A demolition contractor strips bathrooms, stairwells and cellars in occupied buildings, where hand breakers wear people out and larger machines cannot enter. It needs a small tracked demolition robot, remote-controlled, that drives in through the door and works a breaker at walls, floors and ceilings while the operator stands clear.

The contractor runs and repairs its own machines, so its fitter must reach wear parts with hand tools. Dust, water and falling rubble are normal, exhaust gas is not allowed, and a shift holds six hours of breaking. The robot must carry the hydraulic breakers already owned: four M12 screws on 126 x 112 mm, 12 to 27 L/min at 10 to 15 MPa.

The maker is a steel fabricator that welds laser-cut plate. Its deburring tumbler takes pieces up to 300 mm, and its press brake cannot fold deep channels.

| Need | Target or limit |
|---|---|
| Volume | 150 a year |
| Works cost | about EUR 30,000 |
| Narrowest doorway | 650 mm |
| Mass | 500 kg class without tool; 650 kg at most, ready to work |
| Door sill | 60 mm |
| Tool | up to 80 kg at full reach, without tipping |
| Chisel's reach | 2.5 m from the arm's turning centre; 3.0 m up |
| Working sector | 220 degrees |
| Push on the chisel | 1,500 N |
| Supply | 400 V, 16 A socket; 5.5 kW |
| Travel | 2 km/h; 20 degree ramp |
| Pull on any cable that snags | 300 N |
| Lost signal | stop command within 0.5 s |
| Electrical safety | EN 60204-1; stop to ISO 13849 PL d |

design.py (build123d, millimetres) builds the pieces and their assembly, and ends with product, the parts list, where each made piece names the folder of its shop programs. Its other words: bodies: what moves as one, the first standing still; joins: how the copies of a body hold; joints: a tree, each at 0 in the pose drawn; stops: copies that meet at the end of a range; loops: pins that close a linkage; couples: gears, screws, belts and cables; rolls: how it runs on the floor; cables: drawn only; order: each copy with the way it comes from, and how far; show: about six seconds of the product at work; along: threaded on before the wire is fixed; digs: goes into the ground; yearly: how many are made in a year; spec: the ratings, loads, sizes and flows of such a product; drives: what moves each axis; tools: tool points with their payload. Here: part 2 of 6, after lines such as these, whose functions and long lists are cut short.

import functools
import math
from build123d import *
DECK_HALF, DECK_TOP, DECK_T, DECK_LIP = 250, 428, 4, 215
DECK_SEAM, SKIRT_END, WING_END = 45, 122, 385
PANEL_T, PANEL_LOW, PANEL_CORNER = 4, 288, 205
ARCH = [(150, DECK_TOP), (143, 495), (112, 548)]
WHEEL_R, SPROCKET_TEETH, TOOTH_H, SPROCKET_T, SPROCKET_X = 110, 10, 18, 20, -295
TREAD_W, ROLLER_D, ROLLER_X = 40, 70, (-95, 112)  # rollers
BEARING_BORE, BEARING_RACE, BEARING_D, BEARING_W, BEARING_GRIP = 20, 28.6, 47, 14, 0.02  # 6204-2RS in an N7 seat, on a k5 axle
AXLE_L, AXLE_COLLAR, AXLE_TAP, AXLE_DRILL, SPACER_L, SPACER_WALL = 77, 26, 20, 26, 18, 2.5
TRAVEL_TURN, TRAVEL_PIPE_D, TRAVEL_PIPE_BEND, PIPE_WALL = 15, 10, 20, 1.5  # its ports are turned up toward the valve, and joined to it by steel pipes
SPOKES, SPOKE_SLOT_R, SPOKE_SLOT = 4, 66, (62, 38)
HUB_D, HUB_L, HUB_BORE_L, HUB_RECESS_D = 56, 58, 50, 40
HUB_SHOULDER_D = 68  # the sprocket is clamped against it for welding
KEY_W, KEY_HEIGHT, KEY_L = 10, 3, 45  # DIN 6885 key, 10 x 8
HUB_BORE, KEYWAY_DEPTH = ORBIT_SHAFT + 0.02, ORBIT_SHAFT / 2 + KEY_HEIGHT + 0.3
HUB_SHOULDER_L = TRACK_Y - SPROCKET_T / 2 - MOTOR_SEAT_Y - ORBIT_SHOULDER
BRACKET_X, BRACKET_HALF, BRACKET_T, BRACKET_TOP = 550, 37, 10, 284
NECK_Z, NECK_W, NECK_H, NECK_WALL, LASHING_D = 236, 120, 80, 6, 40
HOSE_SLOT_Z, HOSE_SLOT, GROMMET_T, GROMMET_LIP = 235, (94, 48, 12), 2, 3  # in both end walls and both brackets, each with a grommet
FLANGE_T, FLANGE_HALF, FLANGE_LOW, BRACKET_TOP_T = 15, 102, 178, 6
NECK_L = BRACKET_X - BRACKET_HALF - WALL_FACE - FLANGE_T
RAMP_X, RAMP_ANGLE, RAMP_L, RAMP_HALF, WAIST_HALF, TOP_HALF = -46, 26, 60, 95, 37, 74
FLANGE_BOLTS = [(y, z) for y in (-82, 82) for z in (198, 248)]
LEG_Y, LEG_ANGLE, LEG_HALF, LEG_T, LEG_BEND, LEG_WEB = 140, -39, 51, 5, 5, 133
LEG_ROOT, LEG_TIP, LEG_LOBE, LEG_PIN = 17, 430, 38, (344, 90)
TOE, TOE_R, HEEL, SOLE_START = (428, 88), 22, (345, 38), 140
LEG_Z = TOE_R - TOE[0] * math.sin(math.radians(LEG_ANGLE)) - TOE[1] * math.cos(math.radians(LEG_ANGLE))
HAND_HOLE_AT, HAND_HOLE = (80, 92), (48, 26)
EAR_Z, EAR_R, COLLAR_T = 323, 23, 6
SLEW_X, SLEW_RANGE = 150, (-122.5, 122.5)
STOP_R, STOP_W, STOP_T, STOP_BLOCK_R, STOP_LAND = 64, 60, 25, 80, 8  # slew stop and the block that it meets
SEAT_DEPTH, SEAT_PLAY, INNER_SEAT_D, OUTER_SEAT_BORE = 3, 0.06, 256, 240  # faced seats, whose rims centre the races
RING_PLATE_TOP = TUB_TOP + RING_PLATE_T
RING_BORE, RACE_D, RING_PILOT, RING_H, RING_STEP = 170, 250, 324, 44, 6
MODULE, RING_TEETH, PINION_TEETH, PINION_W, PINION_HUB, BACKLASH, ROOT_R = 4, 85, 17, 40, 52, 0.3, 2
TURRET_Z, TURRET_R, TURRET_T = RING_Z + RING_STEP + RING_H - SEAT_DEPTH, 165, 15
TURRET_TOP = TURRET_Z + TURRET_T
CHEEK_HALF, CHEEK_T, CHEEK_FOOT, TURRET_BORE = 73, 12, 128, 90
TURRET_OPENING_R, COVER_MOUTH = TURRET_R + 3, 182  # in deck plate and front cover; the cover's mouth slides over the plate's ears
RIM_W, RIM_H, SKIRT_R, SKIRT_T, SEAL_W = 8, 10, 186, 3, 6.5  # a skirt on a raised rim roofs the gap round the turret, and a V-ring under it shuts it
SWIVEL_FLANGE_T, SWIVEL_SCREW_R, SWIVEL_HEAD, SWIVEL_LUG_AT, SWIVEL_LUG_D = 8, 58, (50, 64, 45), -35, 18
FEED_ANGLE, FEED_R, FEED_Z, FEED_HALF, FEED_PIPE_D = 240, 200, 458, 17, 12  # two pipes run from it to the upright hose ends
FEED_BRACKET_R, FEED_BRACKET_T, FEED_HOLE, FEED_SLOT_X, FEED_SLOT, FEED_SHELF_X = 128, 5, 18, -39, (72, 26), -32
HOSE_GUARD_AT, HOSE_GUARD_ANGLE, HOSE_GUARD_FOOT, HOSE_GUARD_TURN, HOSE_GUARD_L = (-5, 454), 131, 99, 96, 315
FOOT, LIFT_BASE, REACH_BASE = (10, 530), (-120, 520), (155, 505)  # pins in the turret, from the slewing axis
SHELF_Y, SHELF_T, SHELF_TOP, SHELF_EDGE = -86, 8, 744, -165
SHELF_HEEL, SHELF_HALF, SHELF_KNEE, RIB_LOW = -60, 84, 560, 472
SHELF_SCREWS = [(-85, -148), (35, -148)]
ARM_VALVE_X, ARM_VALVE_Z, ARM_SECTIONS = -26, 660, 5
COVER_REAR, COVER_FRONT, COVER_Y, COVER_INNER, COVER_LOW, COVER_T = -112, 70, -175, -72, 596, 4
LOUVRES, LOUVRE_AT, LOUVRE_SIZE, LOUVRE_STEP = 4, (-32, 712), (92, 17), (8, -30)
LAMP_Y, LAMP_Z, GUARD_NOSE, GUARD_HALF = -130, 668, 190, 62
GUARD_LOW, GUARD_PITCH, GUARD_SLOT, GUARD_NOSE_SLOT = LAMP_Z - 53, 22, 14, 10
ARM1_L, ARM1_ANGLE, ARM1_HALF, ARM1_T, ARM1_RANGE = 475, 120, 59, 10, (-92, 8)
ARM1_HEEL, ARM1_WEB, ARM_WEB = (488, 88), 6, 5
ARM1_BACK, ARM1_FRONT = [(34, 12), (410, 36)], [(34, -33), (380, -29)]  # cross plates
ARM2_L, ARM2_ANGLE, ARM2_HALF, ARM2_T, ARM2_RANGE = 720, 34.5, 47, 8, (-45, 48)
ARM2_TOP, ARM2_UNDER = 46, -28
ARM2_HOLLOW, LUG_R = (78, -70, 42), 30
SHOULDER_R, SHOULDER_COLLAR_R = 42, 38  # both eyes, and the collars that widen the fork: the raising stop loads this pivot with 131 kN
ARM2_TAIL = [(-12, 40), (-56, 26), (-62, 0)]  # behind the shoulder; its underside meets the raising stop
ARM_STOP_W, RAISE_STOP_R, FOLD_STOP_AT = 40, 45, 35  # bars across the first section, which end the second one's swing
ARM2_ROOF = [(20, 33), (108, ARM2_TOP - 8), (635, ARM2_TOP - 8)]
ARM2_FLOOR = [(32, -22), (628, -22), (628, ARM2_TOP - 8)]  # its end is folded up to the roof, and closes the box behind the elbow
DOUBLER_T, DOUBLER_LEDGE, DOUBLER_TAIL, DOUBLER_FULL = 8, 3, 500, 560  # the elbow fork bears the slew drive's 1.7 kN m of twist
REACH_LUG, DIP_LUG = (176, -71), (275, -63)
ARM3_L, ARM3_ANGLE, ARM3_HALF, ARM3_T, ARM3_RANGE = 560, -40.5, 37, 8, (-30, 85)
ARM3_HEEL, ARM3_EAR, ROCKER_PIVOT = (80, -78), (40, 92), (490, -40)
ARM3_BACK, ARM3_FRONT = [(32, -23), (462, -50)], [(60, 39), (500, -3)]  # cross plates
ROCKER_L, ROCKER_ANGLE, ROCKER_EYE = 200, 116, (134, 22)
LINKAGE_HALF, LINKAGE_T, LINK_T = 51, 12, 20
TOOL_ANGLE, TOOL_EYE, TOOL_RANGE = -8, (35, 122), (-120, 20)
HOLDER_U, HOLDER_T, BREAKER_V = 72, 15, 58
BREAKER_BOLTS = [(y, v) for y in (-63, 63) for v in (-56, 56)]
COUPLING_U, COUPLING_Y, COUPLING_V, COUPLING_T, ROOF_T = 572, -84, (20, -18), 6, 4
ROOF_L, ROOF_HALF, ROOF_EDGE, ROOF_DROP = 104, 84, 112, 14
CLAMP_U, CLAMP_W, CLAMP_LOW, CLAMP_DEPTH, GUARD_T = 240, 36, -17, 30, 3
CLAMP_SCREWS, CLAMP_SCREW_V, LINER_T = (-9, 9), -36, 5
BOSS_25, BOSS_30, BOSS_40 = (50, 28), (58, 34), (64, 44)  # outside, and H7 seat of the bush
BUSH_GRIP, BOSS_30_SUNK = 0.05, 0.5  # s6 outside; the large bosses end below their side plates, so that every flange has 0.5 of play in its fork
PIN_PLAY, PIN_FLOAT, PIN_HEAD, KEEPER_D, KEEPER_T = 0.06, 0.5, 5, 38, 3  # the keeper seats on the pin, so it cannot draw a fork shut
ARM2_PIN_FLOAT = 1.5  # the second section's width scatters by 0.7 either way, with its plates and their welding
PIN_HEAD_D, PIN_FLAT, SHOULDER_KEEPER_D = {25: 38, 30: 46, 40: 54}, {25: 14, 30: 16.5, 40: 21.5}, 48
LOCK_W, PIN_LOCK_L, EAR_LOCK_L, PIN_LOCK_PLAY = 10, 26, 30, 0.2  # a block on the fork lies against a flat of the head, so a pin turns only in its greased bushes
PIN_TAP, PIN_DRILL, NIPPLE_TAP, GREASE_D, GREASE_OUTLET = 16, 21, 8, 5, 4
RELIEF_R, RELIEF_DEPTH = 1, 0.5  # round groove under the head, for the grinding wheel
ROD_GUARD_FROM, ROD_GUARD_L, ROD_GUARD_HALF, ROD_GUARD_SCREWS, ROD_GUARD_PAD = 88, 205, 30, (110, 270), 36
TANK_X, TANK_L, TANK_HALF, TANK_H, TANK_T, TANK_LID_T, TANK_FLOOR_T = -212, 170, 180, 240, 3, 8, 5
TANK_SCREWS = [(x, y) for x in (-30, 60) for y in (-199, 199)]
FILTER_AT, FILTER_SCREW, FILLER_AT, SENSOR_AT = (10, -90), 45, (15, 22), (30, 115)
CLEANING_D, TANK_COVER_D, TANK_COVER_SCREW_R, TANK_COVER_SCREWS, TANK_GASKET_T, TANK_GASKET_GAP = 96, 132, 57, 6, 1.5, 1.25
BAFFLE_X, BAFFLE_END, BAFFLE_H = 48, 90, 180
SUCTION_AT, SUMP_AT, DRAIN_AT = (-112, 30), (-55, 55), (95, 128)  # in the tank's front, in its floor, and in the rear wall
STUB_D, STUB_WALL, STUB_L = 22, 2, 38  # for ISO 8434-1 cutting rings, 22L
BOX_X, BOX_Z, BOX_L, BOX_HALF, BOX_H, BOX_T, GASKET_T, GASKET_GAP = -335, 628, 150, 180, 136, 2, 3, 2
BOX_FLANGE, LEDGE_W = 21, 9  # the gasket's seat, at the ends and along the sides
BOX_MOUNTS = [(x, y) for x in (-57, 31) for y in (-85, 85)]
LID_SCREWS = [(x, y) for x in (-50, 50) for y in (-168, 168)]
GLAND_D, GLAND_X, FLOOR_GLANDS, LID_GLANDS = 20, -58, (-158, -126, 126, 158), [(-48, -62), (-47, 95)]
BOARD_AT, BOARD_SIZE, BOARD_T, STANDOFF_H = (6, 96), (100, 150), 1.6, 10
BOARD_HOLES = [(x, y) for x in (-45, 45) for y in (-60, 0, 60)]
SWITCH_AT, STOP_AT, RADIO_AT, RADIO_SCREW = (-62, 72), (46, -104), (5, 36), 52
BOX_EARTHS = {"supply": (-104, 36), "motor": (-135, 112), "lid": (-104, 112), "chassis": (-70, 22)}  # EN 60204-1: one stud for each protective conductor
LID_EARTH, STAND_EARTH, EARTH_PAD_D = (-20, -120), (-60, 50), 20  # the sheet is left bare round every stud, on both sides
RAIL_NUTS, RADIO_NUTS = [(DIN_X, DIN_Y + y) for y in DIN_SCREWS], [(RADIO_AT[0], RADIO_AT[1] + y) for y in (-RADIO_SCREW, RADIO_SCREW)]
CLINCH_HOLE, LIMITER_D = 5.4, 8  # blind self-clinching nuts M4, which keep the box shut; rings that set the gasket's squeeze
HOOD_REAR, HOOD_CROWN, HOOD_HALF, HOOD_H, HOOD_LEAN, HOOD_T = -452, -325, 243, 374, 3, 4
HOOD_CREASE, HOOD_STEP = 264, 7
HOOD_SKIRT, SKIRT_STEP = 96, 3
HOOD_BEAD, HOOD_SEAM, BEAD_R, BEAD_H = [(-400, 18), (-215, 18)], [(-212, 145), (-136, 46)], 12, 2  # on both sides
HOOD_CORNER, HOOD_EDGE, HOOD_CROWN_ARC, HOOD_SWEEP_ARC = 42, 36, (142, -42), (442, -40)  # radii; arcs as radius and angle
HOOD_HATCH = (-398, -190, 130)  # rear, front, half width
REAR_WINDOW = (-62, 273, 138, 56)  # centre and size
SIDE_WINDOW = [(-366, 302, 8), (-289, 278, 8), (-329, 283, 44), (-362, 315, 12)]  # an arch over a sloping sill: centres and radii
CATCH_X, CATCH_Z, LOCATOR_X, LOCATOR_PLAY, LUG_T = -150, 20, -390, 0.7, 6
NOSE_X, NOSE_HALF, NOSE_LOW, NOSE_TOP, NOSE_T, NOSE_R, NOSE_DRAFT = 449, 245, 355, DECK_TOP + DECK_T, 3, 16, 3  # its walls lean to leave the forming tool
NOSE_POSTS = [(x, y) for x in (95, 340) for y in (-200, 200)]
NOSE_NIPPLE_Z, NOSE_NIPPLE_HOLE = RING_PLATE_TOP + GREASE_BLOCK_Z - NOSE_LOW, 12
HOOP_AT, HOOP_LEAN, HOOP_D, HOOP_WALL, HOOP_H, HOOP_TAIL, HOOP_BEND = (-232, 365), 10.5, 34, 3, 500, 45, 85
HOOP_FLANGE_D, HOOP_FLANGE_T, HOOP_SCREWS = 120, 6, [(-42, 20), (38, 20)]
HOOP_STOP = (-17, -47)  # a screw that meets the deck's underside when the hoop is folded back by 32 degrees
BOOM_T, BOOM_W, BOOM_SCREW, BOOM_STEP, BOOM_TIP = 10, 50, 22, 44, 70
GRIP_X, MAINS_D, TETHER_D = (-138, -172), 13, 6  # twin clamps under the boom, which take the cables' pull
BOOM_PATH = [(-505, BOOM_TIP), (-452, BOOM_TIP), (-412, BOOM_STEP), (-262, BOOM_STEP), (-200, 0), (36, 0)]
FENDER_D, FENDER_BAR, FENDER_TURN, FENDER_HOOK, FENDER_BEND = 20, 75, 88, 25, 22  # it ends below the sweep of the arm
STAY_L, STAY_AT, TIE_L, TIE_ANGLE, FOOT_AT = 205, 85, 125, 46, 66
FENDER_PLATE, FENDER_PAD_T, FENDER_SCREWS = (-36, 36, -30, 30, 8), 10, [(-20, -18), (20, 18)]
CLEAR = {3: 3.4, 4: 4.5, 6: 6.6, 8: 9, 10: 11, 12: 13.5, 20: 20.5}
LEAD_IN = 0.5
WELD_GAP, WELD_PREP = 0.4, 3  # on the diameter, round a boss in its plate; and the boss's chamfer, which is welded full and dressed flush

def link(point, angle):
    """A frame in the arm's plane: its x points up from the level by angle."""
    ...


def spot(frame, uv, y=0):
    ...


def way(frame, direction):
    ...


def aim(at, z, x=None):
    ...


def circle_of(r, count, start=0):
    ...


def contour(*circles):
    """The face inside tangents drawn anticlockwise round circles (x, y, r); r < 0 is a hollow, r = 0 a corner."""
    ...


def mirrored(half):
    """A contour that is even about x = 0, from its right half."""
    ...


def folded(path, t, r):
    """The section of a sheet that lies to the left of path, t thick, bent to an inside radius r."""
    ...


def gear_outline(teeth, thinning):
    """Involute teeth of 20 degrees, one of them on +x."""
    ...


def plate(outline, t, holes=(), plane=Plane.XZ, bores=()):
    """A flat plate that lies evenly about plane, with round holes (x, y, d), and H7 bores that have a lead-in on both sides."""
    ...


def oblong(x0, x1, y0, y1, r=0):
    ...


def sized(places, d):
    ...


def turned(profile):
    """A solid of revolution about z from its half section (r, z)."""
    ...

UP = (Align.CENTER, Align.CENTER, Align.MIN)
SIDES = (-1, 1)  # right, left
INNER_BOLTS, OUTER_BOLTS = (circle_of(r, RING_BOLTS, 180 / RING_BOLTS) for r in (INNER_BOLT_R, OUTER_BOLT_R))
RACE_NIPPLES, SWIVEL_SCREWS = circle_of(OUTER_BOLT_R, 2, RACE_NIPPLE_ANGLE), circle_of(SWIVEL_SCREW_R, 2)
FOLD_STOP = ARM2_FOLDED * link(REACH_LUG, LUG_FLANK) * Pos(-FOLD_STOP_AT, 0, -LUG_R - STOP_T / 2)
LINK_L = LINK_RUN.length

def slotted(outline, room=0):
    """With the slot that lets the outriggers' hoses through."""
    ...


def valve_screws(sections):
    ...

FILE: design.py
def make_wheel_axle():
    end, seat, shoulder = AXLE_L / 2, (BEARING_BORE + BEARING_GRIP / 2) / 2, TREAD_W / 2 - BEARING_W
    half = [(0, end), (seat - 1, end), (seat, end - 1), (seat, shoulder), (AXLE_COLLAR / 2, shoulder)]
    with BuildPart() as piece:
        add(turned([*[(r, -z) for r, z in half], *reversed(half)]))
        with Locations(*[aim((0, 0, s * end), (0, 0, s)) for s in SIDES]):
            Hole(5, AXLE_TAP)
            Hole(8.5 / 2, AXLE_DRILL)
    return piece.part


def make_axle_spacer():
    """Keeps a bearing's inner ring on its seat when the track pushes the wheel sideways."""
    r = AXLE_COLLAR / 2
    return turned([(r - SPACER_WALL, 0), (r, 0), (r, SPACER_L), (r - SPACER_WALL, SPACER_L)])


def make_sprocket():
    tip, step = WHEEL_R + TOOTH_H, 360 / SPROCKET_TEETH
    with BuildPart() as piece:
        with BuildSketch():
            Circle(WHEEL_R)
            with PolarLocations(0, SPROCKET_TEETH, start_angle=90 - 2 * step):
                add(contour((WHEEL_R - 5, -21, 0), (tip - 7, 0, 7), (WHEEL_R - 5, 21, 0)))
            with PolarLocations(SPOKE_SLOT_R, SPOKES):
                SlotOverall(*SPOKE_SLOT, rotation=90, mode=Mode.SUBTRACT)
            Circle((HUB_D + WELD_GAP) / 2, mode=Mode.SUBTRACT)
        extrude(amount=SPROCKET_T / 2, both=True)
    return piece.part


def make_sprocket_hub():
    """Keyed to the travel motor's shaft; the end washer lies in its recess. Bore and keyway are cut after welding."""
    r, shoulder, bore = HUB_D / 2, HUB_SHOULDER_D / 2, HUB_BORE / 2
    with BuildPart() as piece:
        add(turned([(bore + LEAD_IN, 0), (shoulder - 1, 0), (shoulder, 1), (shoulder, HUB_SHOULDER_L), (r, HUB_SHOULDER_L), (r, HUB_L - 1), (r - 1, HUB_L),
                    (HUB_RECESS_D / 2, HUB_L), (HUB_RECESS_D / 2, HUB_BORE_L), (bore, HUB_BORE_L), (bore, LEAD_IN)]))
        Box(KEYWAY_DEPTH, KEY_W, HUB_BORE_L, align=(Align.MIN, Align.CENTER, Align.MIN), mode=Mode.SUBTRACT)
    return piece.part


def travel_pipe_corners(row):
    """From a fitting on the left motor, which is its origin, up to one under the valve."""
    motor, valve = (fitting * Pos(0, 0, PIPE_SEAT) for fitting in TRAVEL_FITTINGS[1][row])
    run, out = valve.position - motor.position, way(motor, (0, 0, 1))
    return Vector(), out * (run.X / out.X), run


def travel_pipe(row):
    start, corner, end = travel_pipe_corners(row)
    with BuildPart() as piece:
        with BuildLine():
            FilletPolyline(start, corner, end, radius=TRAVEL_PIPE_BEND)
        with BuildSketch(Plane(start, z_dir=corner)):
            Circle(TRAVEL_PIPE_D / 2)
            Circle(TRAVEL_PIPE_D / 2 - PIPE_WALL, mode=Mode.SUBTRACT)
        sweep()
    return piece.part


def make_long_pipe():
    return travel_pipe(0)


def make_short_pipe():
    return travel_pipe(1)


# ================================================================ outriggers
def bracket_outline():
    return mirrored([(LEG_Y, LEG_Z, 35), (LEG_Y, EAR_Z, EAR_R), (76, BRACKET_TOP + 14, -14)])


def bracket_side(outline, holes=()):
    bosses = [(s * LEG_Y, LEG_Z, BOSS_25[0] + WELD_GAP) for s in SIDES]
    return plate(outline, BRACKET_T, [*holes, *bosses], Plane.YZ, [(s * LEG_Y, EAR_Z, 25) for s in SIDES])


def make_bracket_plate():
    """Its middle hole is the lashing eye."""
    return bracket_side(bracket_outline(), [(0, NECK_Z + 8, LASHING_D)])


def make_bracket_back():
    return bracket_side(slotted(bracket_outline()))


def make_bracket_neck():
    with BuildPart() as piece:
        with BuildSketch(Plane.YZ):
            RectangleRounded(NECK_W, NECK_H, 2 * NECK_WALL)
            RectangleRounded(NECK_W - 2 * NECK_WALL, NECK_H - 2 * NECK_WALL, NECK_WALL, mode=Mode.SUBTRACT)
        extrude(amount=NECK_L)
    return piece.part


def make_bracket_flange():
    return plate(slotted(oblong(-FLANGE_HALF, FLANGE_HALF, FLANGE_LOW, PANEL_LOW - 2, 10), GROMMET_LIP + 2), FLANGE_T, sized(FLANGE_BOLTS, 12), Plane.YZ)


def make_bracket_top():
    """Flat over the bracket, with a waist where the stowed legs pass, and rising toward the body."""
    ramp = link((RAMP_X, 0), -RAMP_ANGLE)
    lip = spot(ramp, (-RAMP_L, 0))
    with BuildPart() as piece:
        with BuildSketch(Plane.XZ):
            add(folded([(lip.X, lip.Z), (RAMP_X, 0), (BRACKET_HALF - 3, 0)], BRACKET_TOP_T, 8))
        extrude(amount=WAIST_HALF, both=True)
        with BuildSketch():
            add(oblong(3 - BRACKET_HALF, BRACKET_HALF - 3, -TOP_HALF, TOP_HALF))
        extrude(amount=BRACKET_TOP_T)
        with BuildSketch(Plane(ramp)):
            add(oblong(-RAMP_L, -18, -RAMP_HALF, RAMP_HALF, 6))
        extrude(amount=BRACKET_TOP_T)
    return piece.part


def boss(size, length):
    r, bore, end = size[0] / 2, size[1] / 2, length / 2
    half = [(bore, end - 0.5), (bore + 0.5, end), (r - WELD_PREP, end), (r, end - WELD_PREP)]
    return turned([*[(x, -z) for x, z in half], *reversed(half)])


def make_leg_boss():
    return boss(BOSS_25, 2 * (LEG_HALF - LEG_T - 2))


def make_leg():
    """A tapered channel; its origin is the pivot, x runs along the web."""
    neck = LEG_WEB - LEG_BEND - LEG_T
    with BuildPart() as piece:
        with BuildSketch(Plane.YZ.offset(-50)):
            add(folded([(LEG_HALF, -50), (LEG_HALF, LEG_WEB), (-LEG_HALF, LEG_WEB), (-LEG_HALF, -50)], LEG_T, LEG_BEND))
        extrude(amount=520)
        with BuildSketch(Plane.XZ):
            add(contour((0, 0, LEG_LOBE), (*HEEL, TOE_R), (*TOE, TOE_R), (LEG_TIP + 8, neck - 8, 0), (LEG_TIP, neck - 2, 0), (LEG_TIP, LEG_WEB + 1, 0),
                        (LEG_ROOT, LEG_WEB + 1, 0), (LEG_ROOT - 30, 84, -30)))
        extrude(amount=LEG_HALF, both=True, mode=Mode.INTERSECT)
        with Locations(*[aim((u, s * LEG_HALF, v), (0, s, 0)) for u, v in ((0, 0), LEG_PIN) for s in SIDES]):
            CounterSinkHole(25 / 2, 25 / 2 + LEAD_IN, LEG_T, 90)
        with BuildSketch(Plane.XZ):  # hand hole over the cylinder's valve
            with Locations(HAND_HOLE_AT):
                SlotOverall(*HAND_HOLE)
        extrude(amount=-LEG_HALF, mode=Mode.SUBTRACT)
    return piece.part


def make_leg_sole():
    """Closes the channel and wraps round the toe."""
    slope = math.atan2(HEEL[1], HEEL[0]) + math.asin((LEG_LOBE - TOE_R) / math.hypot(*HEEL))
    along, inward = Vector(math.cos(slope), math.sin(slope)), Vector(-math.sin(slope), math.cos(slope))
    start, lip = along * SOLE_START - inward * LEG_LOBE, Vector(TOE) + Vector(TOE_R, 0)
    corner = lambda p: (p.X, p.Y, 0)
    section = contour(corner(start), (*HEEL, TOE_R), (*TOE, TOE_R), corner(lip + (0, 6)), corner(lip + (-LEG_T, 6)),
                      (*TOE, LEG_T - TOE_R), (*HEEL, LEG_T - TOE_R), corner(start + inward * LEG_T))
    return plate(section, 2 * (LEG_HALF - LEG_T))


def make_leg_collar():
    return plate(Face(Wire.make_circle(28)), COLLAR_T, bores=[(0, 0, 25)])


# ================================================================ turret; its origin is on the slewing axis
def make_turret_plate():
    """The outer race lies in a faced recess of its underside."""
    holes = [(0, 0, TURRET_BORE), *sized(OUTER_BOLTS, CLEAR[10]), *sized(SWIVEL_SCREWS, 8), *sized(RACE_NIPPLES, 6)]
    with BuildPart() as piece:
        add(plate(Face(Wire.make_circle(TURRET_R)), TURRET_T, holes, Plane.XY))
        add(tube(OUTER_SEAT_BORE, RING_PILOT + SEAT_PLAY, -TURRET_T / 2, SEAT_DEPTH - TURRET_T / 2), mode=Mode.SUBTRACT)
    return piece.part


def make_slew_stop():
    """Hangs inside the ring, beside the slew block."""
    return plate(oblong(-STOP_W / 2, STOP_W / 2, RING_PLATE_TOP + STOP_LAND, TURRET_Z), STOP_T, plane=Plane.YZ)


def make_skirt_rim():
    return tube(2 * (TURRET_R - RIM_W), 2 * TURRET_R, 0, RIM_H)


def make_turret_skirt():
    return plate(Face(Wire.make_circle(SKIRT_R)), SKIRT_T, [(0, 0, 2 * TURRET_R - RIM_W)], Plane.XY.offset(SKIRT_T / 2))


def make_turret_cheek():
    with BuildSketch() as outline:
        add(contour((-CHEEK_FOOT, TURRET_TOP, 0), (CHEEK_FOOT, TURRET_TOP, 0), (*REACH_BASE, 33), (*FOOT, 48), (*LIFT_BASE, 33)))
        with Locations((FEED_SLOT_X, FEED_Z)):  # for the feed pipes
            SlotOverall(*FEED_SLOT, mode=Mode.SUBTRACT)
    return plate(outline.sketch, CHEEK_T, bores=sized((FOOT, LIFT_BASE, REACH_BASE), 30))


def make_feed_bracket():
    """Carries the feed pipes in two grommets."""
    r = FEED_HOLE / 2 + 6
    return plate(mirrored([(FEED_HALF + r, TURRET_TOP, 0), (FEED_HALF, FEED_Z, r)]), FEED_BRACKET_T, [(s * FEED_HALF, FEED_Z, FEED_HOLE) for s in SIDES], Plane.YZ)


def make_feed_pipe():
    return tube(FEED_PIPE_D - 2 * PIPE_WALL, FEED_PIPE_D, 0, FEED_R - FEED_ELBOW_L - SWIVEL_HEAD[0] / 2 - PIPE_SEAT)


def make_hose_guard():
    """Turns with the turret, and keeps falling rubble off the feed hoses."""
    return bent_bar(HOSE_GUARD_FOOT, HOSE_GUARD_TURN, HOSE_GUARD_L)


def make_valve_shelf():
    outer, x0, x1 = SHELF_Y - SHELF_T, ARM_VALVE_X - SHELF_HALF, ARM_VALVE_X + SHELF_HALF
    with BuildPart() as piece:
        with BuildSketch(Plane.YZ):
            add(folded([(SHELF_Y, TURRET_TOP), (SHELF_Y, SHELF_TOP), (SHELF_EDGE, SHELF_TOP)], SHELF_T, 1.5 * SHELF_T))
        extrude(amount=120, both=True)
        with BuildSketch(Plane.XZ):
            add(contour((SHELF_HEEL, TURRET_TOP, 0), (x1, TURRET_TOP, 0), (x1, SHELF_TOP, 0), (x0, SHELF_TOP, 0), (x0, 620, 0), (SHELF_HEEL, SHELF_KNEE, 0)))
            with Locations(FOOT):  # the foot pin's keeper goes through here
                Circle(23, mode=Mode.SUBTRACT)
            with Locations((FEED_SHELF_X, FEED_Z)):
                Circle(FEED_SLOT[1] / 2, mode=Mode.SUBTRACT)
        extrude(amount=200, mode=Mode.INTERSECT)
        with Locations(*[aim((ARM_VALVE_X + x, outer, ARM_VALVE_Z), (0, -1, 0)) for x in valve_screws(ARM_SECTIONS)]):
            Hole(4, SHELF_T)
        with Locations(*[(x, y, SHELF_TOP) for x, y in SHELF_SCREWS]):
            Hole(3, SHELF_T)
    return piece.part


def make_shelf_rib():
    """Two of them box the shelf to the cheek, so that it doesn't swing with the breaker's blows."""
    return plate(oblong(SHELF_Y - SHELF_T / 2, -CHEEK_HALF, RIB_LOW, SHELF_KNEE), SHELF_T, plane=Plane.YZ)


def make_valve_cover():
    top, clear = SHELF_TOP + COVER_T, 2 * COVER_T + 1
    with BuildPart() as piece:
        with BuildSketch(Plane.YZ.offset(COVER_REAR)):
            add(folded([(COVER_INNER, top), (COVER_Y, top), (COVER_Y, COVER_LOW)], COVER_T, COVER_T))
        extrude(amount=COVER_FRONT - clear - COVER_REAR)
        with BuildSketch(Plane.XY.offset(COVER_LOW)):
            add(folded([(0, COVER_Y), (COVER_FRONT, COVER_Y), (COVER_FRONT, SHELF_Y)], COVER_T, COVER_T))
        extrude(amount=top - clear - COVER_LOW)
        with BuildSketch(Plane.XZ):
            for row in range(LOUVRES):
                with Locations(Vector(LOUVRE_AT) + Vector(LOUVRE_STEP) * row):
                    RectangleRounded(LOUVRE_SIZE[0] - 4 * row, LOUVRE_SIZE[1], 5)
        extrude(amount=-COVER_Y, mode=Mode.SUBTRACT)
        with Locations(*[(x, y, top) for x, y in SHELF_SCREWS]):
            Hole(CLEAR[6] / 2, COVER_T)
        with Locations(aim((COVER_FRONT, LAMP_Y, LAMP_Z), (1, 0, 0))):
            Hole(CLEAR[8] / 2, COVER_T)
    return piece.part


def make_lamp_guard():
    side, t = COVER_Y - 4, COVER_T
    with BuildPart() as piece:
        with BuildSketch(Plane.XY.offset(LAMP_Z)):
            add(folded([(COVER_FRONT, SHELF_Y), (COVER_FRONT, side), (GUARD_NOSE, side), (GUARD_NOSE, SHELF_Y)], t, t))
        extrude(amount=GUARD_HALF, both=True)
        with BuildSketch(Plane.XZ):
            Polygon((GUARD_NOSE - 50, LAMP_Z + GUARD_HALF), (GUARD_NOSE - 16, LAMP_Z + 10), (GUARD_NOSE, LAMP_Z + 10), (GUARD_NOSE, LAMP_Z + GUARD_HALF), align=None)
            for row, end in enumerate((18, 18, 18, 32, 47)):
                add(oblong(COVER_FRONT + 18, GUARD_NOSE - end - 4, GUARD_LOW + GUARD_PITCH * row, GUARD_LOW + GUARD_PITCH * row + GUARD_SLOT, 4))
        extrude(amount=-side, mode=Mode.SUBTRACT)
        with BuildSketch(Plane.YZ.offset(GUARD_NOSE)):
            for row in range(3):
                add(oblong(side + 18, SHELF_Y - 8, GUARD_LOW + GUARD_PITCH * row, GUARD_LOW + GUARD_PITCH * row + GUARD_NOSE_SLOT, 4))
        extrude(amount=-t, mode=Mode.SUBTRACT)
        with BuildSketch(Plane.YZ.offset(COVER_FRONT)):
            with Locations((LAMP_Y, LAMP_Z)):
                Circle(CLEAR[8] / 2)
        extrude(amount=t, mode=Mode.SUBTRACT)
    return piece.part


def make_pinion():
    with BuildPart() as piece:
        Cylinder(PINION_HUB / 2, HUB_BORE_L - PINION_W, align=UP)
        with BuildSketch(Plane.XY.offset(HUB_BORE_L)):
            add(gear_outline(PINION_TEETH, BACKLASH))
        extrude(amount=-PINION_W)
        with BuildSketch():
            Circle(HUB_BORE / 2)
            Rectangle(KEYWAY_DEPTH, KEY_W, align=(Align.MIN, Align.CENTER))
        extrude(amount=HUB_BORE_L, mode=Mode.SUBTRACT)
    return piece.part


# ================================================================ arm; each origin is the section's rear pivot
def web(path, t, width):
    """A cross plate between two side plates; it lies to the left of its path."""
    return plate(folded(path, t, 2 * t), width)


def make_first_arm_side():
    outline = contour((0, 0, 42), (400, -80, -45), (ARM1_L, 0, SHOULDER_R), (*ARM1_HEEL, 31), (395, 105, -55))
    notch = [spot(FOLD_STOP, (u * ARM_STOP_W / 2, v * STOP_T / 2)) for u, v in ((-1, -1), (1, -1), (1, 1), (-1, 1))]  # locates the folding stop
    return plate(outline - contour(*[(p.X, p.Z, 0) for p in notch]), ARM1_T, [(0, 0, BOSS_30[0] + WELD_GAP)], bores=[(ARM1_L, 0, 40), (*ARM1_HEEL, 30)])


def make_first_arm_back():
    return web(ARM1_BACK, ARM1_WEB, 2 * (ARM1_HALF - ARM1_T))


def make_first_arm_front():
    return web(ARM1_FRONT, ARM1_WEB, 2 * (ARM1_HALF - ARM1_T))


def make_first_arm_boss():
    return boss(BOSS_30, 2 * (ARM1_HALF - BOSS_30_SUNK))


def make_shoulder_collar():
    return plate(Face(Wire.make_circle(SHOULDER_COLLAR_R)), COLLAR_T, bores=[(0, 0, 40)])


def make_raise_stop():
    half = ARM1_HALF - ARM1_T
    return plate(oblong(-half, half, -ARM_STOP_W / 2, ARM_STOP_W / 2), STOP_T, plane=Plane.YZ)


def make_fold_stop():
    return plate(oblong(-ARM_STOP_W / 2, ARM_STOP_W / 2, -ARM1_HALF, ARM1_HALF), STOP_T, plane=Plane.XY)


def arm_tail():
    return contour((0, 0, 0), *sized(ARM2_TAIL, 0))


def make_tail_block():
    """Sits on the boss inside each side plate, and widens the tail's face."""
    with BuildSketch() as outline:
        add(arm_tail())
        Circle((BOSS_40[0] + WELD_GAP) / 2, mode=Mode.SUBTRACT)
        Rectangle(40, 2 * SHOULDER_R, mode=Mode.SUBTRACT)
    return plate(outline.sketch, STOP_T)

def elbow_fork(inset=0):
    """The second section's outline round its front eye."""
    return [(640, ARM2_UNDER - 40, -40 - inset), (ARM2_L, 0, 36 - inset), (620, ARM2_TOP - 60, 60 - inset)]


def make_second_arm_side():
    outline = contour((0, 0, SHOULDER_R), (*ARM2_HOLLOW[:2], -ARM2_HOLLOW[2]), (*REACH_LUG, LUG_R), (*DIP_LUG, LUG_R), (350, ARM2_UNDER - 40, -40), *elbow_fork(), (110, ARM2_TOP - 60, 60))
    holes = [(0, 0, BOSS_40[0] + WELD_GAP), *[(CLAMP_U + u, CLAMP_SCREW_V, 6) for u in CLAMP_SCREWS]]
    return plate(outline + arm_tail(), ARM2_T, holes, bores=sized((REACH_LUG, DIP_LUG, (ARM2_L, 0)), 30))


def make_elbow_doubler():
    """Welded all round on the outside of the fork; its tail tapers out over the closed box."""
    low, high = ARM2_UNDER + DOUBLER_LEDGE, ARM2_TOP - DOUBLER_LEDGE
    outline = contour((DOUBLER_TAIL, (low + high) / 2, 14), (DOUBLER_FULL, low + 20, 20), *elbow_fork(DOUBLER_LEDGE), (DOUBLER_FULL, high - 20, 20))
    return plate(outline, DOUBLER_T, bores=[(ARM2_L, 0, 30)])


def make_second_arm_top():
    return web(ARM2_ROOF, ARM_WEB, 2 * (ARM2_HALF - ARM2_T))


def make_second_arm_bottom():
    return web(ARM2_FLOOR, ARM_WEB, 2 * (ARM2_HALF - ARM2_T))


def make_second_arm_boss():
    return boss(BOSS_40, 2 * (ARM2_HALF - BOSS_30_SUNK))


def make_coupling_guard():
    """A roof over the tool couplings, with both edges turned down."""
    with BuildPart() as piece:
        with BuildSketch(Plane.YZ.offset(COUPLING_U - 6)):
            add(folded([(-ROOF_EDGE, ARM2_TOP - ROOF_DROP), (-ROOF_HALF, ARM2_TOP), (ROOF_HALF, ARM2_TOP), (ROOF_EDGE, ARM2_TOP - ROOF_DROP)], ROOF_T, ROOF_T))
        extrude(amount=ROOF_L)
    return piece.part


def make_coupling_plate():
    inner = -ARM2_HALF - DOUBLER_T
    outline = contour((inner, ARM2_UNDER, 0), (inner, ARM2_TOP, 0), (2 - ROOF_HALF, ARM2_TOP, 0), (COUPLING_Y, COUPLING_V[0], 21), (COUPLING_Y, COUPLING_V[1], 21))
    return plate(outline, COUPLING_T, [(COUPLING_Y, v, CLEAR[20]) for v in COUPLING_V], Plane.YZ)


def make_hose_clamp():
    """Its upper leg lies on the side plate's edge, and so shuts the hoses in."""
    face, outer = -ARM2_HALF, -ARM2_HALF - CLAMP_DEPTH
    with BuildPart() as piece:
        with BuildSketch(Plane.YZ):
            add(folded([(face, CLAMP_SCREW_V - 10), (face, CLAMP_LOW), (outer, CLAMP_LOW), (outer, ARM2_TOP), (face + ARM2_T, ARM2_TOP)], GUARD_T, GUARD_T))
        extrude(amount=CLAMP_W / 2, both=True)
        with Locations(*[aim((u, face - GUARD_T, CLAMP_SCREW_V), (0, -1, 0)) for u in CLAMP_SCREWS]):
            Hole(CLEAR[6] / 2, GUARD_T)
    return piece.part


def make_third_arm_side():
    outline = contour((0, 0, 38), (*ARM3_HEEL, 26), (152, -72, -38), (420, -112, -60), (*ROCKER_PIVOT, 33), (ARM3_L, 0, 33), (440, 110, -100), (135, 98, -58), (*ARM3_EAR, 26))
    holes = [(0, 0, BOSS_30[0] + WELD_GAP), *sized((ROCKER_PIVOT, (ARM3_L, 0)), BOSS_25[0] + WELD_GAP)]
    return plate(outline, ARM3_T, holes, bores=sized((ARM3_HEEL, ARM3_EAR), 25))


def make_third_arm_back():
    return web(ARM3_BACK, ARM_WEB, 2 * (ARM3_HALF - ARM3_T))


def make_third_arm_front():
    return web(ARM3_FRONT, ARM_WEB, 2 * (ARM3_HALF - ARM3_T))


def make_third_arm_boss():
    return boss(BOSS_30, 2 * (ARM3_HALF - BOSS_30_SUNK))


def make_link_boss():
    return boss(BOSS_25, 2 * ARM3_HALF)


def make_rod_guard():
    """Rides on the tilt cylinder's barrel; z runs along the cylinder."""
    top = ROD_GUARD_PAD + GUARD_T
    with BuildPart() as piece:
        with BuildSketch(Plane.XY.offset(ROD_GUARD_FROM)):
            add(folded([(-12, -ROD_GUARD_HALF), (top, -ROD_GUARD_HALF), (top, ROD_GUARD_HALF), (-12, ROD_GUARD_HALF)], GUARD_T, GUARD_T))
        extrude(amount=ROD_GUARD_L)
        with Locations(*[aim((top, 0, z), (1, 0, 0)) for z in ROD_GUARD_SCREWS]):
            Hole(CLEAR[6] / 2, GUARD_T)
    return piece.part


def make_rocker():
    """Curved, so that it clears the tool pin when the tool is curled in."""
    outline = contour((0, 0, 28), (76, -16, -37), (*ROCKER_EYE, 28), (166, -42, -25), (ROCKER_L, 0, 27), (70, 42, 42))
    return plate(outline, LINKAGE_T, bores=sized(((0, 0), ROCKER_EYE, (ROCKER_L, 0)), 25))


def make_link_web():
    with BuildPart() as piece:
        with BuildSketch(Plane.XZ):
            add(oblong(0, LINK_L, -19, 19))
            with Locations((0, 0), (LINK_L, 0)):
                Circle((BOSS_25[0] + WELD_GAP) / 2, mode=Mode.SUBTRACT)
        extrude(amount=LINK_T / 2, both=True)
    return piece.part


def make_holder_cheek():
    outline = contour((0, 0, 30), (HOLDER_U, -30, 0), (HOLDER_U, 142, 0), (*TOOL_EYE, 27))
    return plate(outline, LINKAGE_T, bores=sized(((0, 0), TOOL_EYE), 25))


def make_holder_plate():
    """The breaker's seat; it stands on its two prongs when it is set down."""
    half = [(40, -52, -12), (68, -64, 8), (72, -20, 10), (62, 134, 20)]
    outline = mirrored(half)
    return plate(outline, HOLDER_T, [(y, BREAKER_V + v, 12) for y, v in BREAKER_BOLTS], Plane.YZ)


# ================================================================ pins
def grease_depth(length):
    return min(length // 2, 46)


def pin(d, length):
    """Headed, with a flat for the lock, a grease way from the head and a tapped end for the keeper; the head's seat is the origin."""
    r, head = (d - PIN_PLAY) / 2, PIN_HEAD_D[d] / 2
    groove = r - RELIEF_DEPTH + RELIEF_R
    with BuildPart() as piece:
        with BuildSketch(Plane.XZ):
            Polygon((0, -PIN_HEAD), (head - 1, -PIN_HEAD), (head, 1 - PIN_HEAD), (head, 0), (groove, 0), (r, RELIEF_R), (r, length - 1), (r - 1, length), (0, length), align=None)
            with Locations((groove, RELIEF_R)):
                Circle(RELIEF_R, mode=Mode.SUBTRACT)
        revolve(axis=Axis.Z)
        with Locations((PIN_FLAT[d], 0, 0)):
            Box(head, 2 * head, PIN_HEAD, align=(Align.MIN, Align.CENTER, Align.MAX), mode=Mode.SUBTRACT)
        with Locations((0, 0, length)):
            Hole(4, PIN_TAP)
            Hole(6.8 / 2, PIN_DRILL)
        with Locations(aim((0, 0, -PIN_HEAD), (0, 0, -1))):
            Hole(3, NIPPLE_TAP)
            Hole(GREASE_D / 2, PIN_HEAD + grease_depth(length) + 4)
        with Locations(aim((0, 0, grease_depth(length)), (1, 0, 0))):
            Cylinder(GREASE_OUTLET / 2, d, align=UP, mode=Mode.SUBTRACT)
    return piece.part


PIN_FORKS = {"Turret pin": (30, CHEEK_HALF), "Shoulder pin": (40, ARM1_HALF + COLLAR_T), "Heel pin": (30, ARM1_HALF), "Elbow pin": (30, ARM2_HALF + DOUBLER_T), "Lug pin": (30, ARM2_HALF),
             "Short pin": (25, ARM3_HALF), "Link pin": (25, LINKAGE_HALF), "Leg pin": (25, LEG_HALF + COLLAR_T)}
PIN_SIZES = {name: (d, 2 * half + (ARM2_PIN_FLOAT if name in ("Elbow pin", "Lug pin") else PIN_FLOAT)) for name, (d, half) in PIN_FORKS.items()}


def make_turret_pin():
    return pin(*PIN_SIZES["Turret pin"])


def make_shoulder_pin():
    return pin(*PIN_SIZES["Shoulder pin"])


def make_heel_pin():
    return pin(*PIN_SIZES["Heel pin"])


def make_lug_pin():
    return pin(*PIN_SIZES["Lug pin"])


def make_elbow_pin():
    return pin(*PIN_SIZES["Elbow pin"])


def make_short_pin():
    return pin(*PIN_SIZES["Short pin"])


def make_link_pin():
    return pin(*PIN_SIZES["Link pin"])


def make_leg_pin():
    return pin(*PIN_SIZES["Leg pin"])


def lock(length):
    return plate(oblong(0, LOCK_W, -length / 2, length / 2, 1), PIN_HEAD, plane=Plane.XY.offset(-PIN_HEAD / 2))


def make_pin_lock():
    return lock(PIN_LOCK_L)


def make_ear_lock():
    return lock(EAR_LOCK_L)


def keeper(d):
    return plate(Face(Wire.make_circle(d / 2)), KEEPER_T, [(0, 0, CLEAR[8])], Plane.XY.offset(KEEPER_T / 2))


def make_keeper():
    return keeper(KEEPER_D)


def make_shoulder_keeper():
    return keeper(SHOULDER_KEEPER_D)


# ================================================================ oil tank
def make_tank_back():
    """A long wall and an end, folded from one blank."""
    half = TANK_L / 2
    with BuildPart() as piece:
        with BuildSketch(Plane.XY.offset(TANK_FLOOR_T)):
            add(folded([(-half, TANK_HALF - TANK_T), (-half, -TANK_HALF), (half, -TANK_HALF)], TANK_T, TANK_T))
        extrude(amount=TANK_H - TANK_FLOOR_T)
    return piece.part


def make_tank_front():
    with BuildPart() as piece:
        add(make_tank_back(), rotation=(0, 0, 180))
        with Locations(aim((TANK_L / 2, *SUCTION_AT), (1, 0, 0))):
            Hole((STUB_D + WELD_GAP) / 2, TANK_T)
    return piece.part


def make_tank_floor():
    """Its two ears stand on the decks."""
    (rear, ear), (front, _) = TANK_SCREWS[1::2]
    with BuildPart() as piece:
        with BuildSketch():
            RectangleRounded(TANK_L, 2 * TANK_HALF, TANK_T)
            add(oblong(rear - 16, front + 16, -ear - 13, ear + 13, 6))
            with Locations(*TANK_SCREWS):
                Circle(CLEAR[8] / 2, mode=Mode.SUBTRACT)
            with Locations(SUMP_AT):
                Circle((STUB_D + WELD_GAP) / 2, mode=Mode.SUBTRACT)
        extrude(amount=TANK_FLOOR_T)
    return piece.part


def make_tank_baffle():
    """Returning oil must go round its end to reach the suction stub."""
    return plate(oblong(TANK_T - TANK_HALF, BAFFLE_END, TANK_FLOOR_T, BAFFLE_H), TANK_T, plane=Plane.YZ)


COVER_BOLTS = circle_of(TANK_COVER_SCREW_R, TANK_COVER_SCREWS, 30)


def make_tank_cover():
    """Closes the cleaning hole, and carries the filler cap."""
    return plate(Face(Wire.make_circle(TANK_COVER_D / 2)), TANK_LID_T, [(0, 0, 24), *sized(COVER_BOLTS, CLEAR[6])], Plane.XY.offset(TANK_LID_T / 2))


def make_tank_gasket():
    return plate(Face(Wire.make_circle(TANK_COVER_D / 2)), TANK_GASKET_T, [(0, 0, CLEANING_D), *sized(COVER_BOLTS, CLEAR[6])], Plane.XY.offset(TANK_GASKET_T / 2))


def make_tank_lid():
    holes = [(*FILTER_AT, 60), *[(FILTER_AT[0] + s * FILTER_SCREW, FILTER_AT[1], 6) for s in SIDES], (*SENSOR_AT, 20),
             (*FILLER_AT, CLEANING_D), *[(FILLER_AT[0] + x, FILLER_AT[1] + y, 6) for x, y in COVER_BOLTS]]
    return plate(oblong(1 - TANK_L / 2, TANK_L / 2 - 1, -TANK_HALF, TANK_HALF, 2), TANK_LID_T, holes, Plane.XY.offset(TANK_LID_T / 2))


def make_tank_stub():
    return tube(STUB_D - 2 * STUB_WALL, STUB_D, 0, STUB_L)


DRAIN_L = STUB_L + 24


def make_drain_pipe():
    """Takes the hose from the tank's floor out through the rear wall."""
    return tube(STUB_D - 2 * STUB_WALL, STUB_D, 0, DRAIN_L)


# ================================================================ electrical box
def make_box_body():
    half = BOX_L / 2
    with BuildPart() as piece:
        with BuildSketch(Plane.XZ):
            add(folded([(-half, BOX_H), (-half, 0), (half, 0), (half, BOX_H)], BOX_T, BOX_T))
        extrude(amount=BOX_HALF, both=True)
        floor = [*sized(BOX_MOUNTS, CLEAR[6]), *[(GLAND_X, y, GLAND_D + 0.5) for y in FLOOR_GLANDS], *sized(RAIL_NUTS, CLINCH_HOLE),
                 *[(BOARD_AT[0] + x, BOARD_AT[1] + y, 4.2) for x, y in BOARD_HOLES]]
        for x, y, d in floor:
            with Locations((x, y, BOX_T)):
                Hole(d / 2, BOX_T)
        with Locations(aim((-half, *SWITCH_AT), (-1, 0, 0))):
            Hole(22.5 / 2, BOX_T)
        with Locations(*[aim((-half, *at), (-1, 0, 0)) for at in BOX_EARTHS.values()]):
            Hole(CLEAR[6] / 2, BOX_T)
    return piece.part


def make_box_end():
    half = BOX_L / 2 - BOX_T
    with BuildPart() as piece:
        with BuildSketch(Plane.YZ):
            add(folded([(BOX_HALF, BOX_T), (BOX_HALF, BOX_H), (BOX_HALF - BOX_FLANGE, BOX_H)], BOX_T, BOX_T))
        extrude(amount=half, both=True)
        fillet(piece.edges().filter_by(Axis.Y).group_by(Axis.Z)[0], BOX_T)
        with Locations(*[(x, y, BOX_H) for x, y in LID_SCREWS if y > 0]):
            Hole(CLINCH_HOLE / 2, BOX_T)
    return piece.part


def make_box_ledge():
    """Runs along a side wall between the ends' flanges, flush with them, so that the gasket lies on its whole width."""
    return plate(oblong(-LEDGE_W / 2, LEDGE_W / 2, BOX_FLANGE - BOX_HALF, BOX_HALF - BOX_FLANGE), BOX_T, plane=Plane.XY)


def make_box_lid():
    half = BOX_L / 2 + BOX_T + 1
    with BuildPart() as piece:
        with BuildSketch(Plane.XZ):
            add(folded([(half, -13), (half, BOX_T), (-half, BOX_T), (-half, -13)], BOX_T, BOX_T))
        extrude(amount=BOX_HALF, both=True)
        for x, y, d in (*sized(LID_SCREWS, CLEAR[4]), *sized(LID_GLANDS, GLAND_D + 0.5), (*STOP_AT, 22.5), (*RADIO_AT, 16), *sized(RADIO_NUTS, CLINCH_HOLE), (*LID_EARTH, CLEAR[6])):
            with Locations((x, y, BOX_T)):
                Hole(d / 2, BOX_T)
    return piece.part


def make_lid_gasket():
    """3 mm self-adhesive foam, stuck into the lid and squeezed to 2."""
    half = BOX_L / 2
    with BuildPart() as piece:
        with BuildSketch():
            RectangleRounded(2 * half, 2 * BOX_HALF, 2)
            RectangleRounded(2 * (half - BOX_T - LEDGE_W), 2 * (BOX_HALF - BOX_FLANGE), 4, mode=Mode.SUBTRACT)
            with Locations(*LID_SCREWS):
                Circle(LIMITER_D / 2 + 0.1, mode=Mode.SUBTRACT)
        extrude(amount=GASKET_T)
    return piece.part


def make_control_board():
    return plate(oblong(-BOARD_SIZE[0] / 2, BOARD_SIZE[0] / 2, -BOARD_SIZE[1] / 2, BOARD_SIZE[1] / 2), BOARD_T, sized(BOARD_HOLES, 3.2), Plane.XY.offset(BOARD_T / 2))


# ================================================================ hood and front cover
def hood_block(inset):
    """Upright at the back, rounded over the top and sweeping down toward the turret; it runs 30 past the rim."""
    lean, rear, half, top = math.tan(math.radians(HOOD_LEAN)), HOOD_REAR + inset, HOOD_HALF - inset, HOOD_H - inset
    with BuildPart() as block:
        with BuildSketch(Plane.XZ):
            with BuildLine():
                back = FilletPolyline((rear - 30 * lean, -30), (rear + top * lean, top), (HOOD_CROWN, top), radius=HOOD_CORNER - inset)
                crown = JernArc((HOOD_CROWN, top), (1, 0), HOOD_CROWN_ARC[0] - inset, HOOD_CROWN_ARC[1])
                sweep_down = JernArc(crown @ 1, crown % 1, HOOD_SWEEP_ARC[0] - inset, HOOD_SWEEP_ARC[1])
                foot = Line(sweep_down @ 1, sweep_down @ 1 + (sweep_down % 1) * (((sweep_down @ 1).Y + 30) / -(sweep_down % 1).Y))
                Line(foot @ 1, back @ 0)
            make_face()
        extrude(amount=300, both=True)
        with BuildSketch(Plane.YZ):
            Polygon((-half - 50 * lean, -50), (half + 50 * lean, -50), (half - 400 * lean, 400), (400 * lean - half, 400), align=None)
        extrude(amount=600, both=True, mode=Mode.INTERSECT)
        fillet([e for e in block.edges() if abs(e.center().Y) > 100 and e.center().Z > -29], HOOD_EDGE - inset)
    return block.part


def bead(start, end, r):
    """A round bar with domed ends between two points."""
    length = (end - start).length
    with BuildPart() as bar:
        with BuildSketch(Plane.XZ):
            with Locations((0, length / 2)):
                SlotCenterToCenter(length, 2 * r, rotation=90)
            split(bisect_by=Plane.YZ)
        revolve(axis=Axis.Z)
    return aim(start, end - start) * bar.part


def hood_tier(inset, top, slope, blend):
    """The hood up to a ledge that slopes in."""
    with BuildPart() as tier:
        add(hood_block(inset))
        split(bisect_by=Plane.XY.offset(top), keep=Keep.BOTTOM)
        chamfer(tier.faces().sort_by(Axis.Z)[-1].edges(), slope)
        fillet([e for e in tier.edges() if top - slope - 3 < e.bounding_box().min.Z and e.bounding_box().max.Z < top - 1], blend)
    return tier.part


@functools.cache
def hood_skin(inset):
    """The hood's outer or inner face: it steps in above the skirt and above the crease, a raised frame stands round the rear window, and each side has a bead and a sunk seam."""
    y, z, w, h = REAR_WINDOW
    back = Plane((HOOD_REAR, 0, 0), x_dir=(0, -1, 0), z_dir=Vector(-1, 0, 0).rotate(Axis.Y, HOOD_LEAN))
    on_wall = lambda side, at, out: (catch_frame(at[0], side) * Pos(0, at[1], out)).position
    with BuildPart() as skin:
        for step, top in ((0, HOOD_SKIRT + 7), (SKIRT_STEP, HOOD_CREASE)):
            add(hood_tier(inset + step, top - 0.6 * inset, 10, 10 - inset))
        add(hood_block(inset + HOOD_STEP))
        for depth, margin in ((HOOD_STEP + 3, 34), (SKIRT_STEP - 2, 12)):
            with BuildSketch(back.offset(-depth - inset)):
                with Locations((-y, z)):
                    RectangleRounded(w + 2 * margin - inset / 2, h + 2 * margin - inset / 2, 8 + margin)
        loft(ruled=True)
        for s in SIDES:
            add(bead(*[on_wall(s, at, BEAD_H - BEAD_R) for at in HOOD_BEAD], BEAD_R - inset))
            add(bead(*[on_wall(s, at, BEAD_R - BEAD_H - step) for at, step in zip(HOOD_SEAM, (SKIRT_STEP, 0))], BEAD_R + inset), mode=Mode.SUBTRACT)
    return skin.part


def hood_hatch():
    return oblong(HOOD_HATCH[0], HOOD_HATCH[1], -HOOD_HATCH[2], HOOD_HATCH[2], 25)


def hood_rear_openings():
    y, z, w, h = REAR_WINDOW
    (y0, _), (y1, z1), (y2, z2) = ARCH
    half = [(y0 + 3, -10, 0), (y1 - 17, z1 - DECK_TOP, 20), (y2 - 8, z2 - DECK_TOP - 9, 14)]
    return [oblong(y - w / 2, y + w / 2, z - h / 2, z + h / 2, 9), mirrored(half)]


def hood_side_window():
    return contour(*SIDE_WINDOW)


def catch_frame(x, side):
    """On the hood's rim, at the outside of its wall; z is square to the wall and y runs up it."""
    return Pos(x, side * HOOD_HALF, 0) * Rot(side * HOOD_LEAN, 0, 0) * aim((0, 0, 0), (0, side, 0), (-side, 0, 0))


def make_hood():
    with BuildPart() as piece:
        add(hood_skin(0))
        add(hood_skin(HOOD_T), mode=Mode.SUBTRACT)
        split(bisect_by=Plane.XY)
        with BuildSketch(Plane.XY.offset(HOOD_CREASE)):
            add(hood_hatch())
        extrude(amount=HOOD_H, mode=Mode.SUBTRACT)
        with BuildSketch(Plane.YZ.offset(HOOD_REAR - 10)):
            add(hood_rear_openings())
        extrude(amount=45, mode=Mode.SUBTRACT)
        with BuildSketch(Plane.XZ):
            add(hood_side_window())
        extrude(amount=HOOD_HALF, both=True, mode=Mode.SUBTRACT)
        with Locations(*[catch_frame(CATCH_X, s) * Pos(0, CATCH_Z, 0) for s in SIDES]):
            Hole(4, 2 * HOOD_T)
    return piece.part


def nose_block(inset, rear=DECK_SEAM - 40):
    """The front cover's outer or inner face; it runs on past the rear edge."""
    half = NOSE_HALF - inset
    corners = [(NOSE_X - 78, NOSE_HALF - 45, 45 - inset), (NOSE_X - 60, 140, 60 - inset)]
    with BuildPart() as block:
        with BuildSketch():
            add(contour((rear, half, 0), (rear, -half, 0), *[(x, -y, r) for x, y, r in corners], *reversed(corners)))
        extrude(amount=NOSE_TOP - NOSE_LOW - inset, taper=NOSE_DRAFT)
        fillet(block.faces().sort_by(Axis.Z)[-1].edges().filter_by(lambda e: e.center().X > rear + 20), NOSE_R - inset)
    return block.part


def nose_opening():
    """Round the turret's front half, and open to the rear."""
    with BuildSketch() as opening:
        add(oblong(DECK_SEAM - 10, SLEW_X, -COVER_MOUTH, COVER_MOUTH, 4))
        with Locations((SLEW_X, 0)):
            Circle(TURRET_OPENING_R)
    return opening.sketch.face()


def make_front_cover():
    high = NOSE_TOP - NOSE_LOW
    with BuildPart() as piece:
        add(nose_block(0))
        add(nose_block(NOSE_T), mode=Mode.SUBTRACT)
        split(bisect_by=Plane.YZ.offset(DECK_SEAM + 2))
        with BuildSketch(Plane.XY.offset(high)):
            add(nose_opening())
        extrude(amount=-2 * NOSE_T, mode=Mode.SUBTRACT)
        with Locations(*[(x, y, high) for x, y in NOSE_POSTS]):
            Hole(4, 2 * NOSE_T)
        with Locations(aim((NOSE_X, 0, NOSE_NIPPLE_Z), (1, 0, 0))):
            Hole(NOSE_NIPPLE_HOLE / 2, 3 * NOSE_T)
    return piece.part


# ================================================================ hoop, cable boom and hose fender
HOOP_HALF = DECK_HALF + HOOP_FLANGE_T + HOOP_D / 2


def make_hoop():
    with BuildPart() as piece:
        with BuildLine(Plane.YZ):
            FilletPolyline((-HOOP_HALF, -HOOP_TAIL), (-HOOP_HALF, HOOP_H), (HOOP_HALF, HOOP_H), (HOOP_HALF, -HOOP_TAIL), radius=HOOP_BEND)
        with BuildSketch(Plane((0, -HOOP_HALF, -HOOP_TAIL))):
            Circle(HOOP_D / 2)
            Circle(HOOP_D / 2 - HOOP_WALL, mode=Mode.SUBTRACT)
        sweep()
    return piece.part


def make_hoop_flange():
    return plate(Face(Wire.make_circle(HOOP_FLANGE_D / 2)), HOOP_FLANGE_T, [*sized(HOOP_SCREWS, CLEAR[8]), (*HOOP_STOP, 8)])


def make_boom_pad():
    return plate(oblong(-36, 36, -40, 40, 8), BOOM_T, [(s * BOOM_SCREW, 0, 8) for s in SIDES], Plane.XY.offset(-BOOM_T / 2))


def make_cable_boom():
    with BuildPart() as piece:
        with BuildSketch(Plane.XZ):
            add(folded(BOOM_PATH, BOOM_T, 1.5 * BOOM_T))
        extrude(amount=BOOM_W / 2, both=True)
        with Locations(*[(s * BOOM_SCREW, 0, BOOM_T) for s in SIDES]):
            Hole(CLEAR[8] / 2, BOOM_T)
        with Locations(*[(x, 0, BOOM_T) for x in GRIP_X]):
            Hole(4, BOOM_T)
    return piece.part


def bent_bar(first, turn, second):
    with BuildPart() as piece:
        with BuildLine(Plane.XZ):
            Line((0, 0), (first, 0))
            knee = JernArc((first, 0), (1, 0), FENDER_BEND, turn)
            Line(knee @ 1, knee @ 1 + (knee % 1) * second)
        with BuildSketch(Plane.YZ):
            Circle(FENDER_D / 2)
        sweep()
    return piece.part


def make_fender_bar():
    return bent_bar(FENDER_BAR, FENDER_TURN, FENDER_HOOK)


def rod_length(length):
    with BuildPart() as piece:
        with BuildSketch(Plane.YZ):
            Circle(FENDER_D / 2)
        extrude(amount=length)
    return piece.part


def make_fender_stay():
    return rod_length(STAY_L)


def make_fender_tie():
    return rod_length(TIE_L)


def make_fender_foot():
    return plate(oblong(*FENDER_PLATE), HOOP_FLANGE_T, sized(FENDER_SCREWS, CLEAR[8]))


def make_fender_pad():
    """Stiffens the deck's skirt behind the foot, and takes its screws."""
    return plate(oblong(*FENDER_PLATE), FENDER_PAD_T, sized(FENDER_SCREWS, 8))


# ================================================================ standard parts
ACROSS_FLATS = {6: 10, 8: 13, 10: 16, 12: 18}
SOCKET = {3: 2.5, 4: 3, 6: 5, 8: 6, 10: 8, 12: 10}
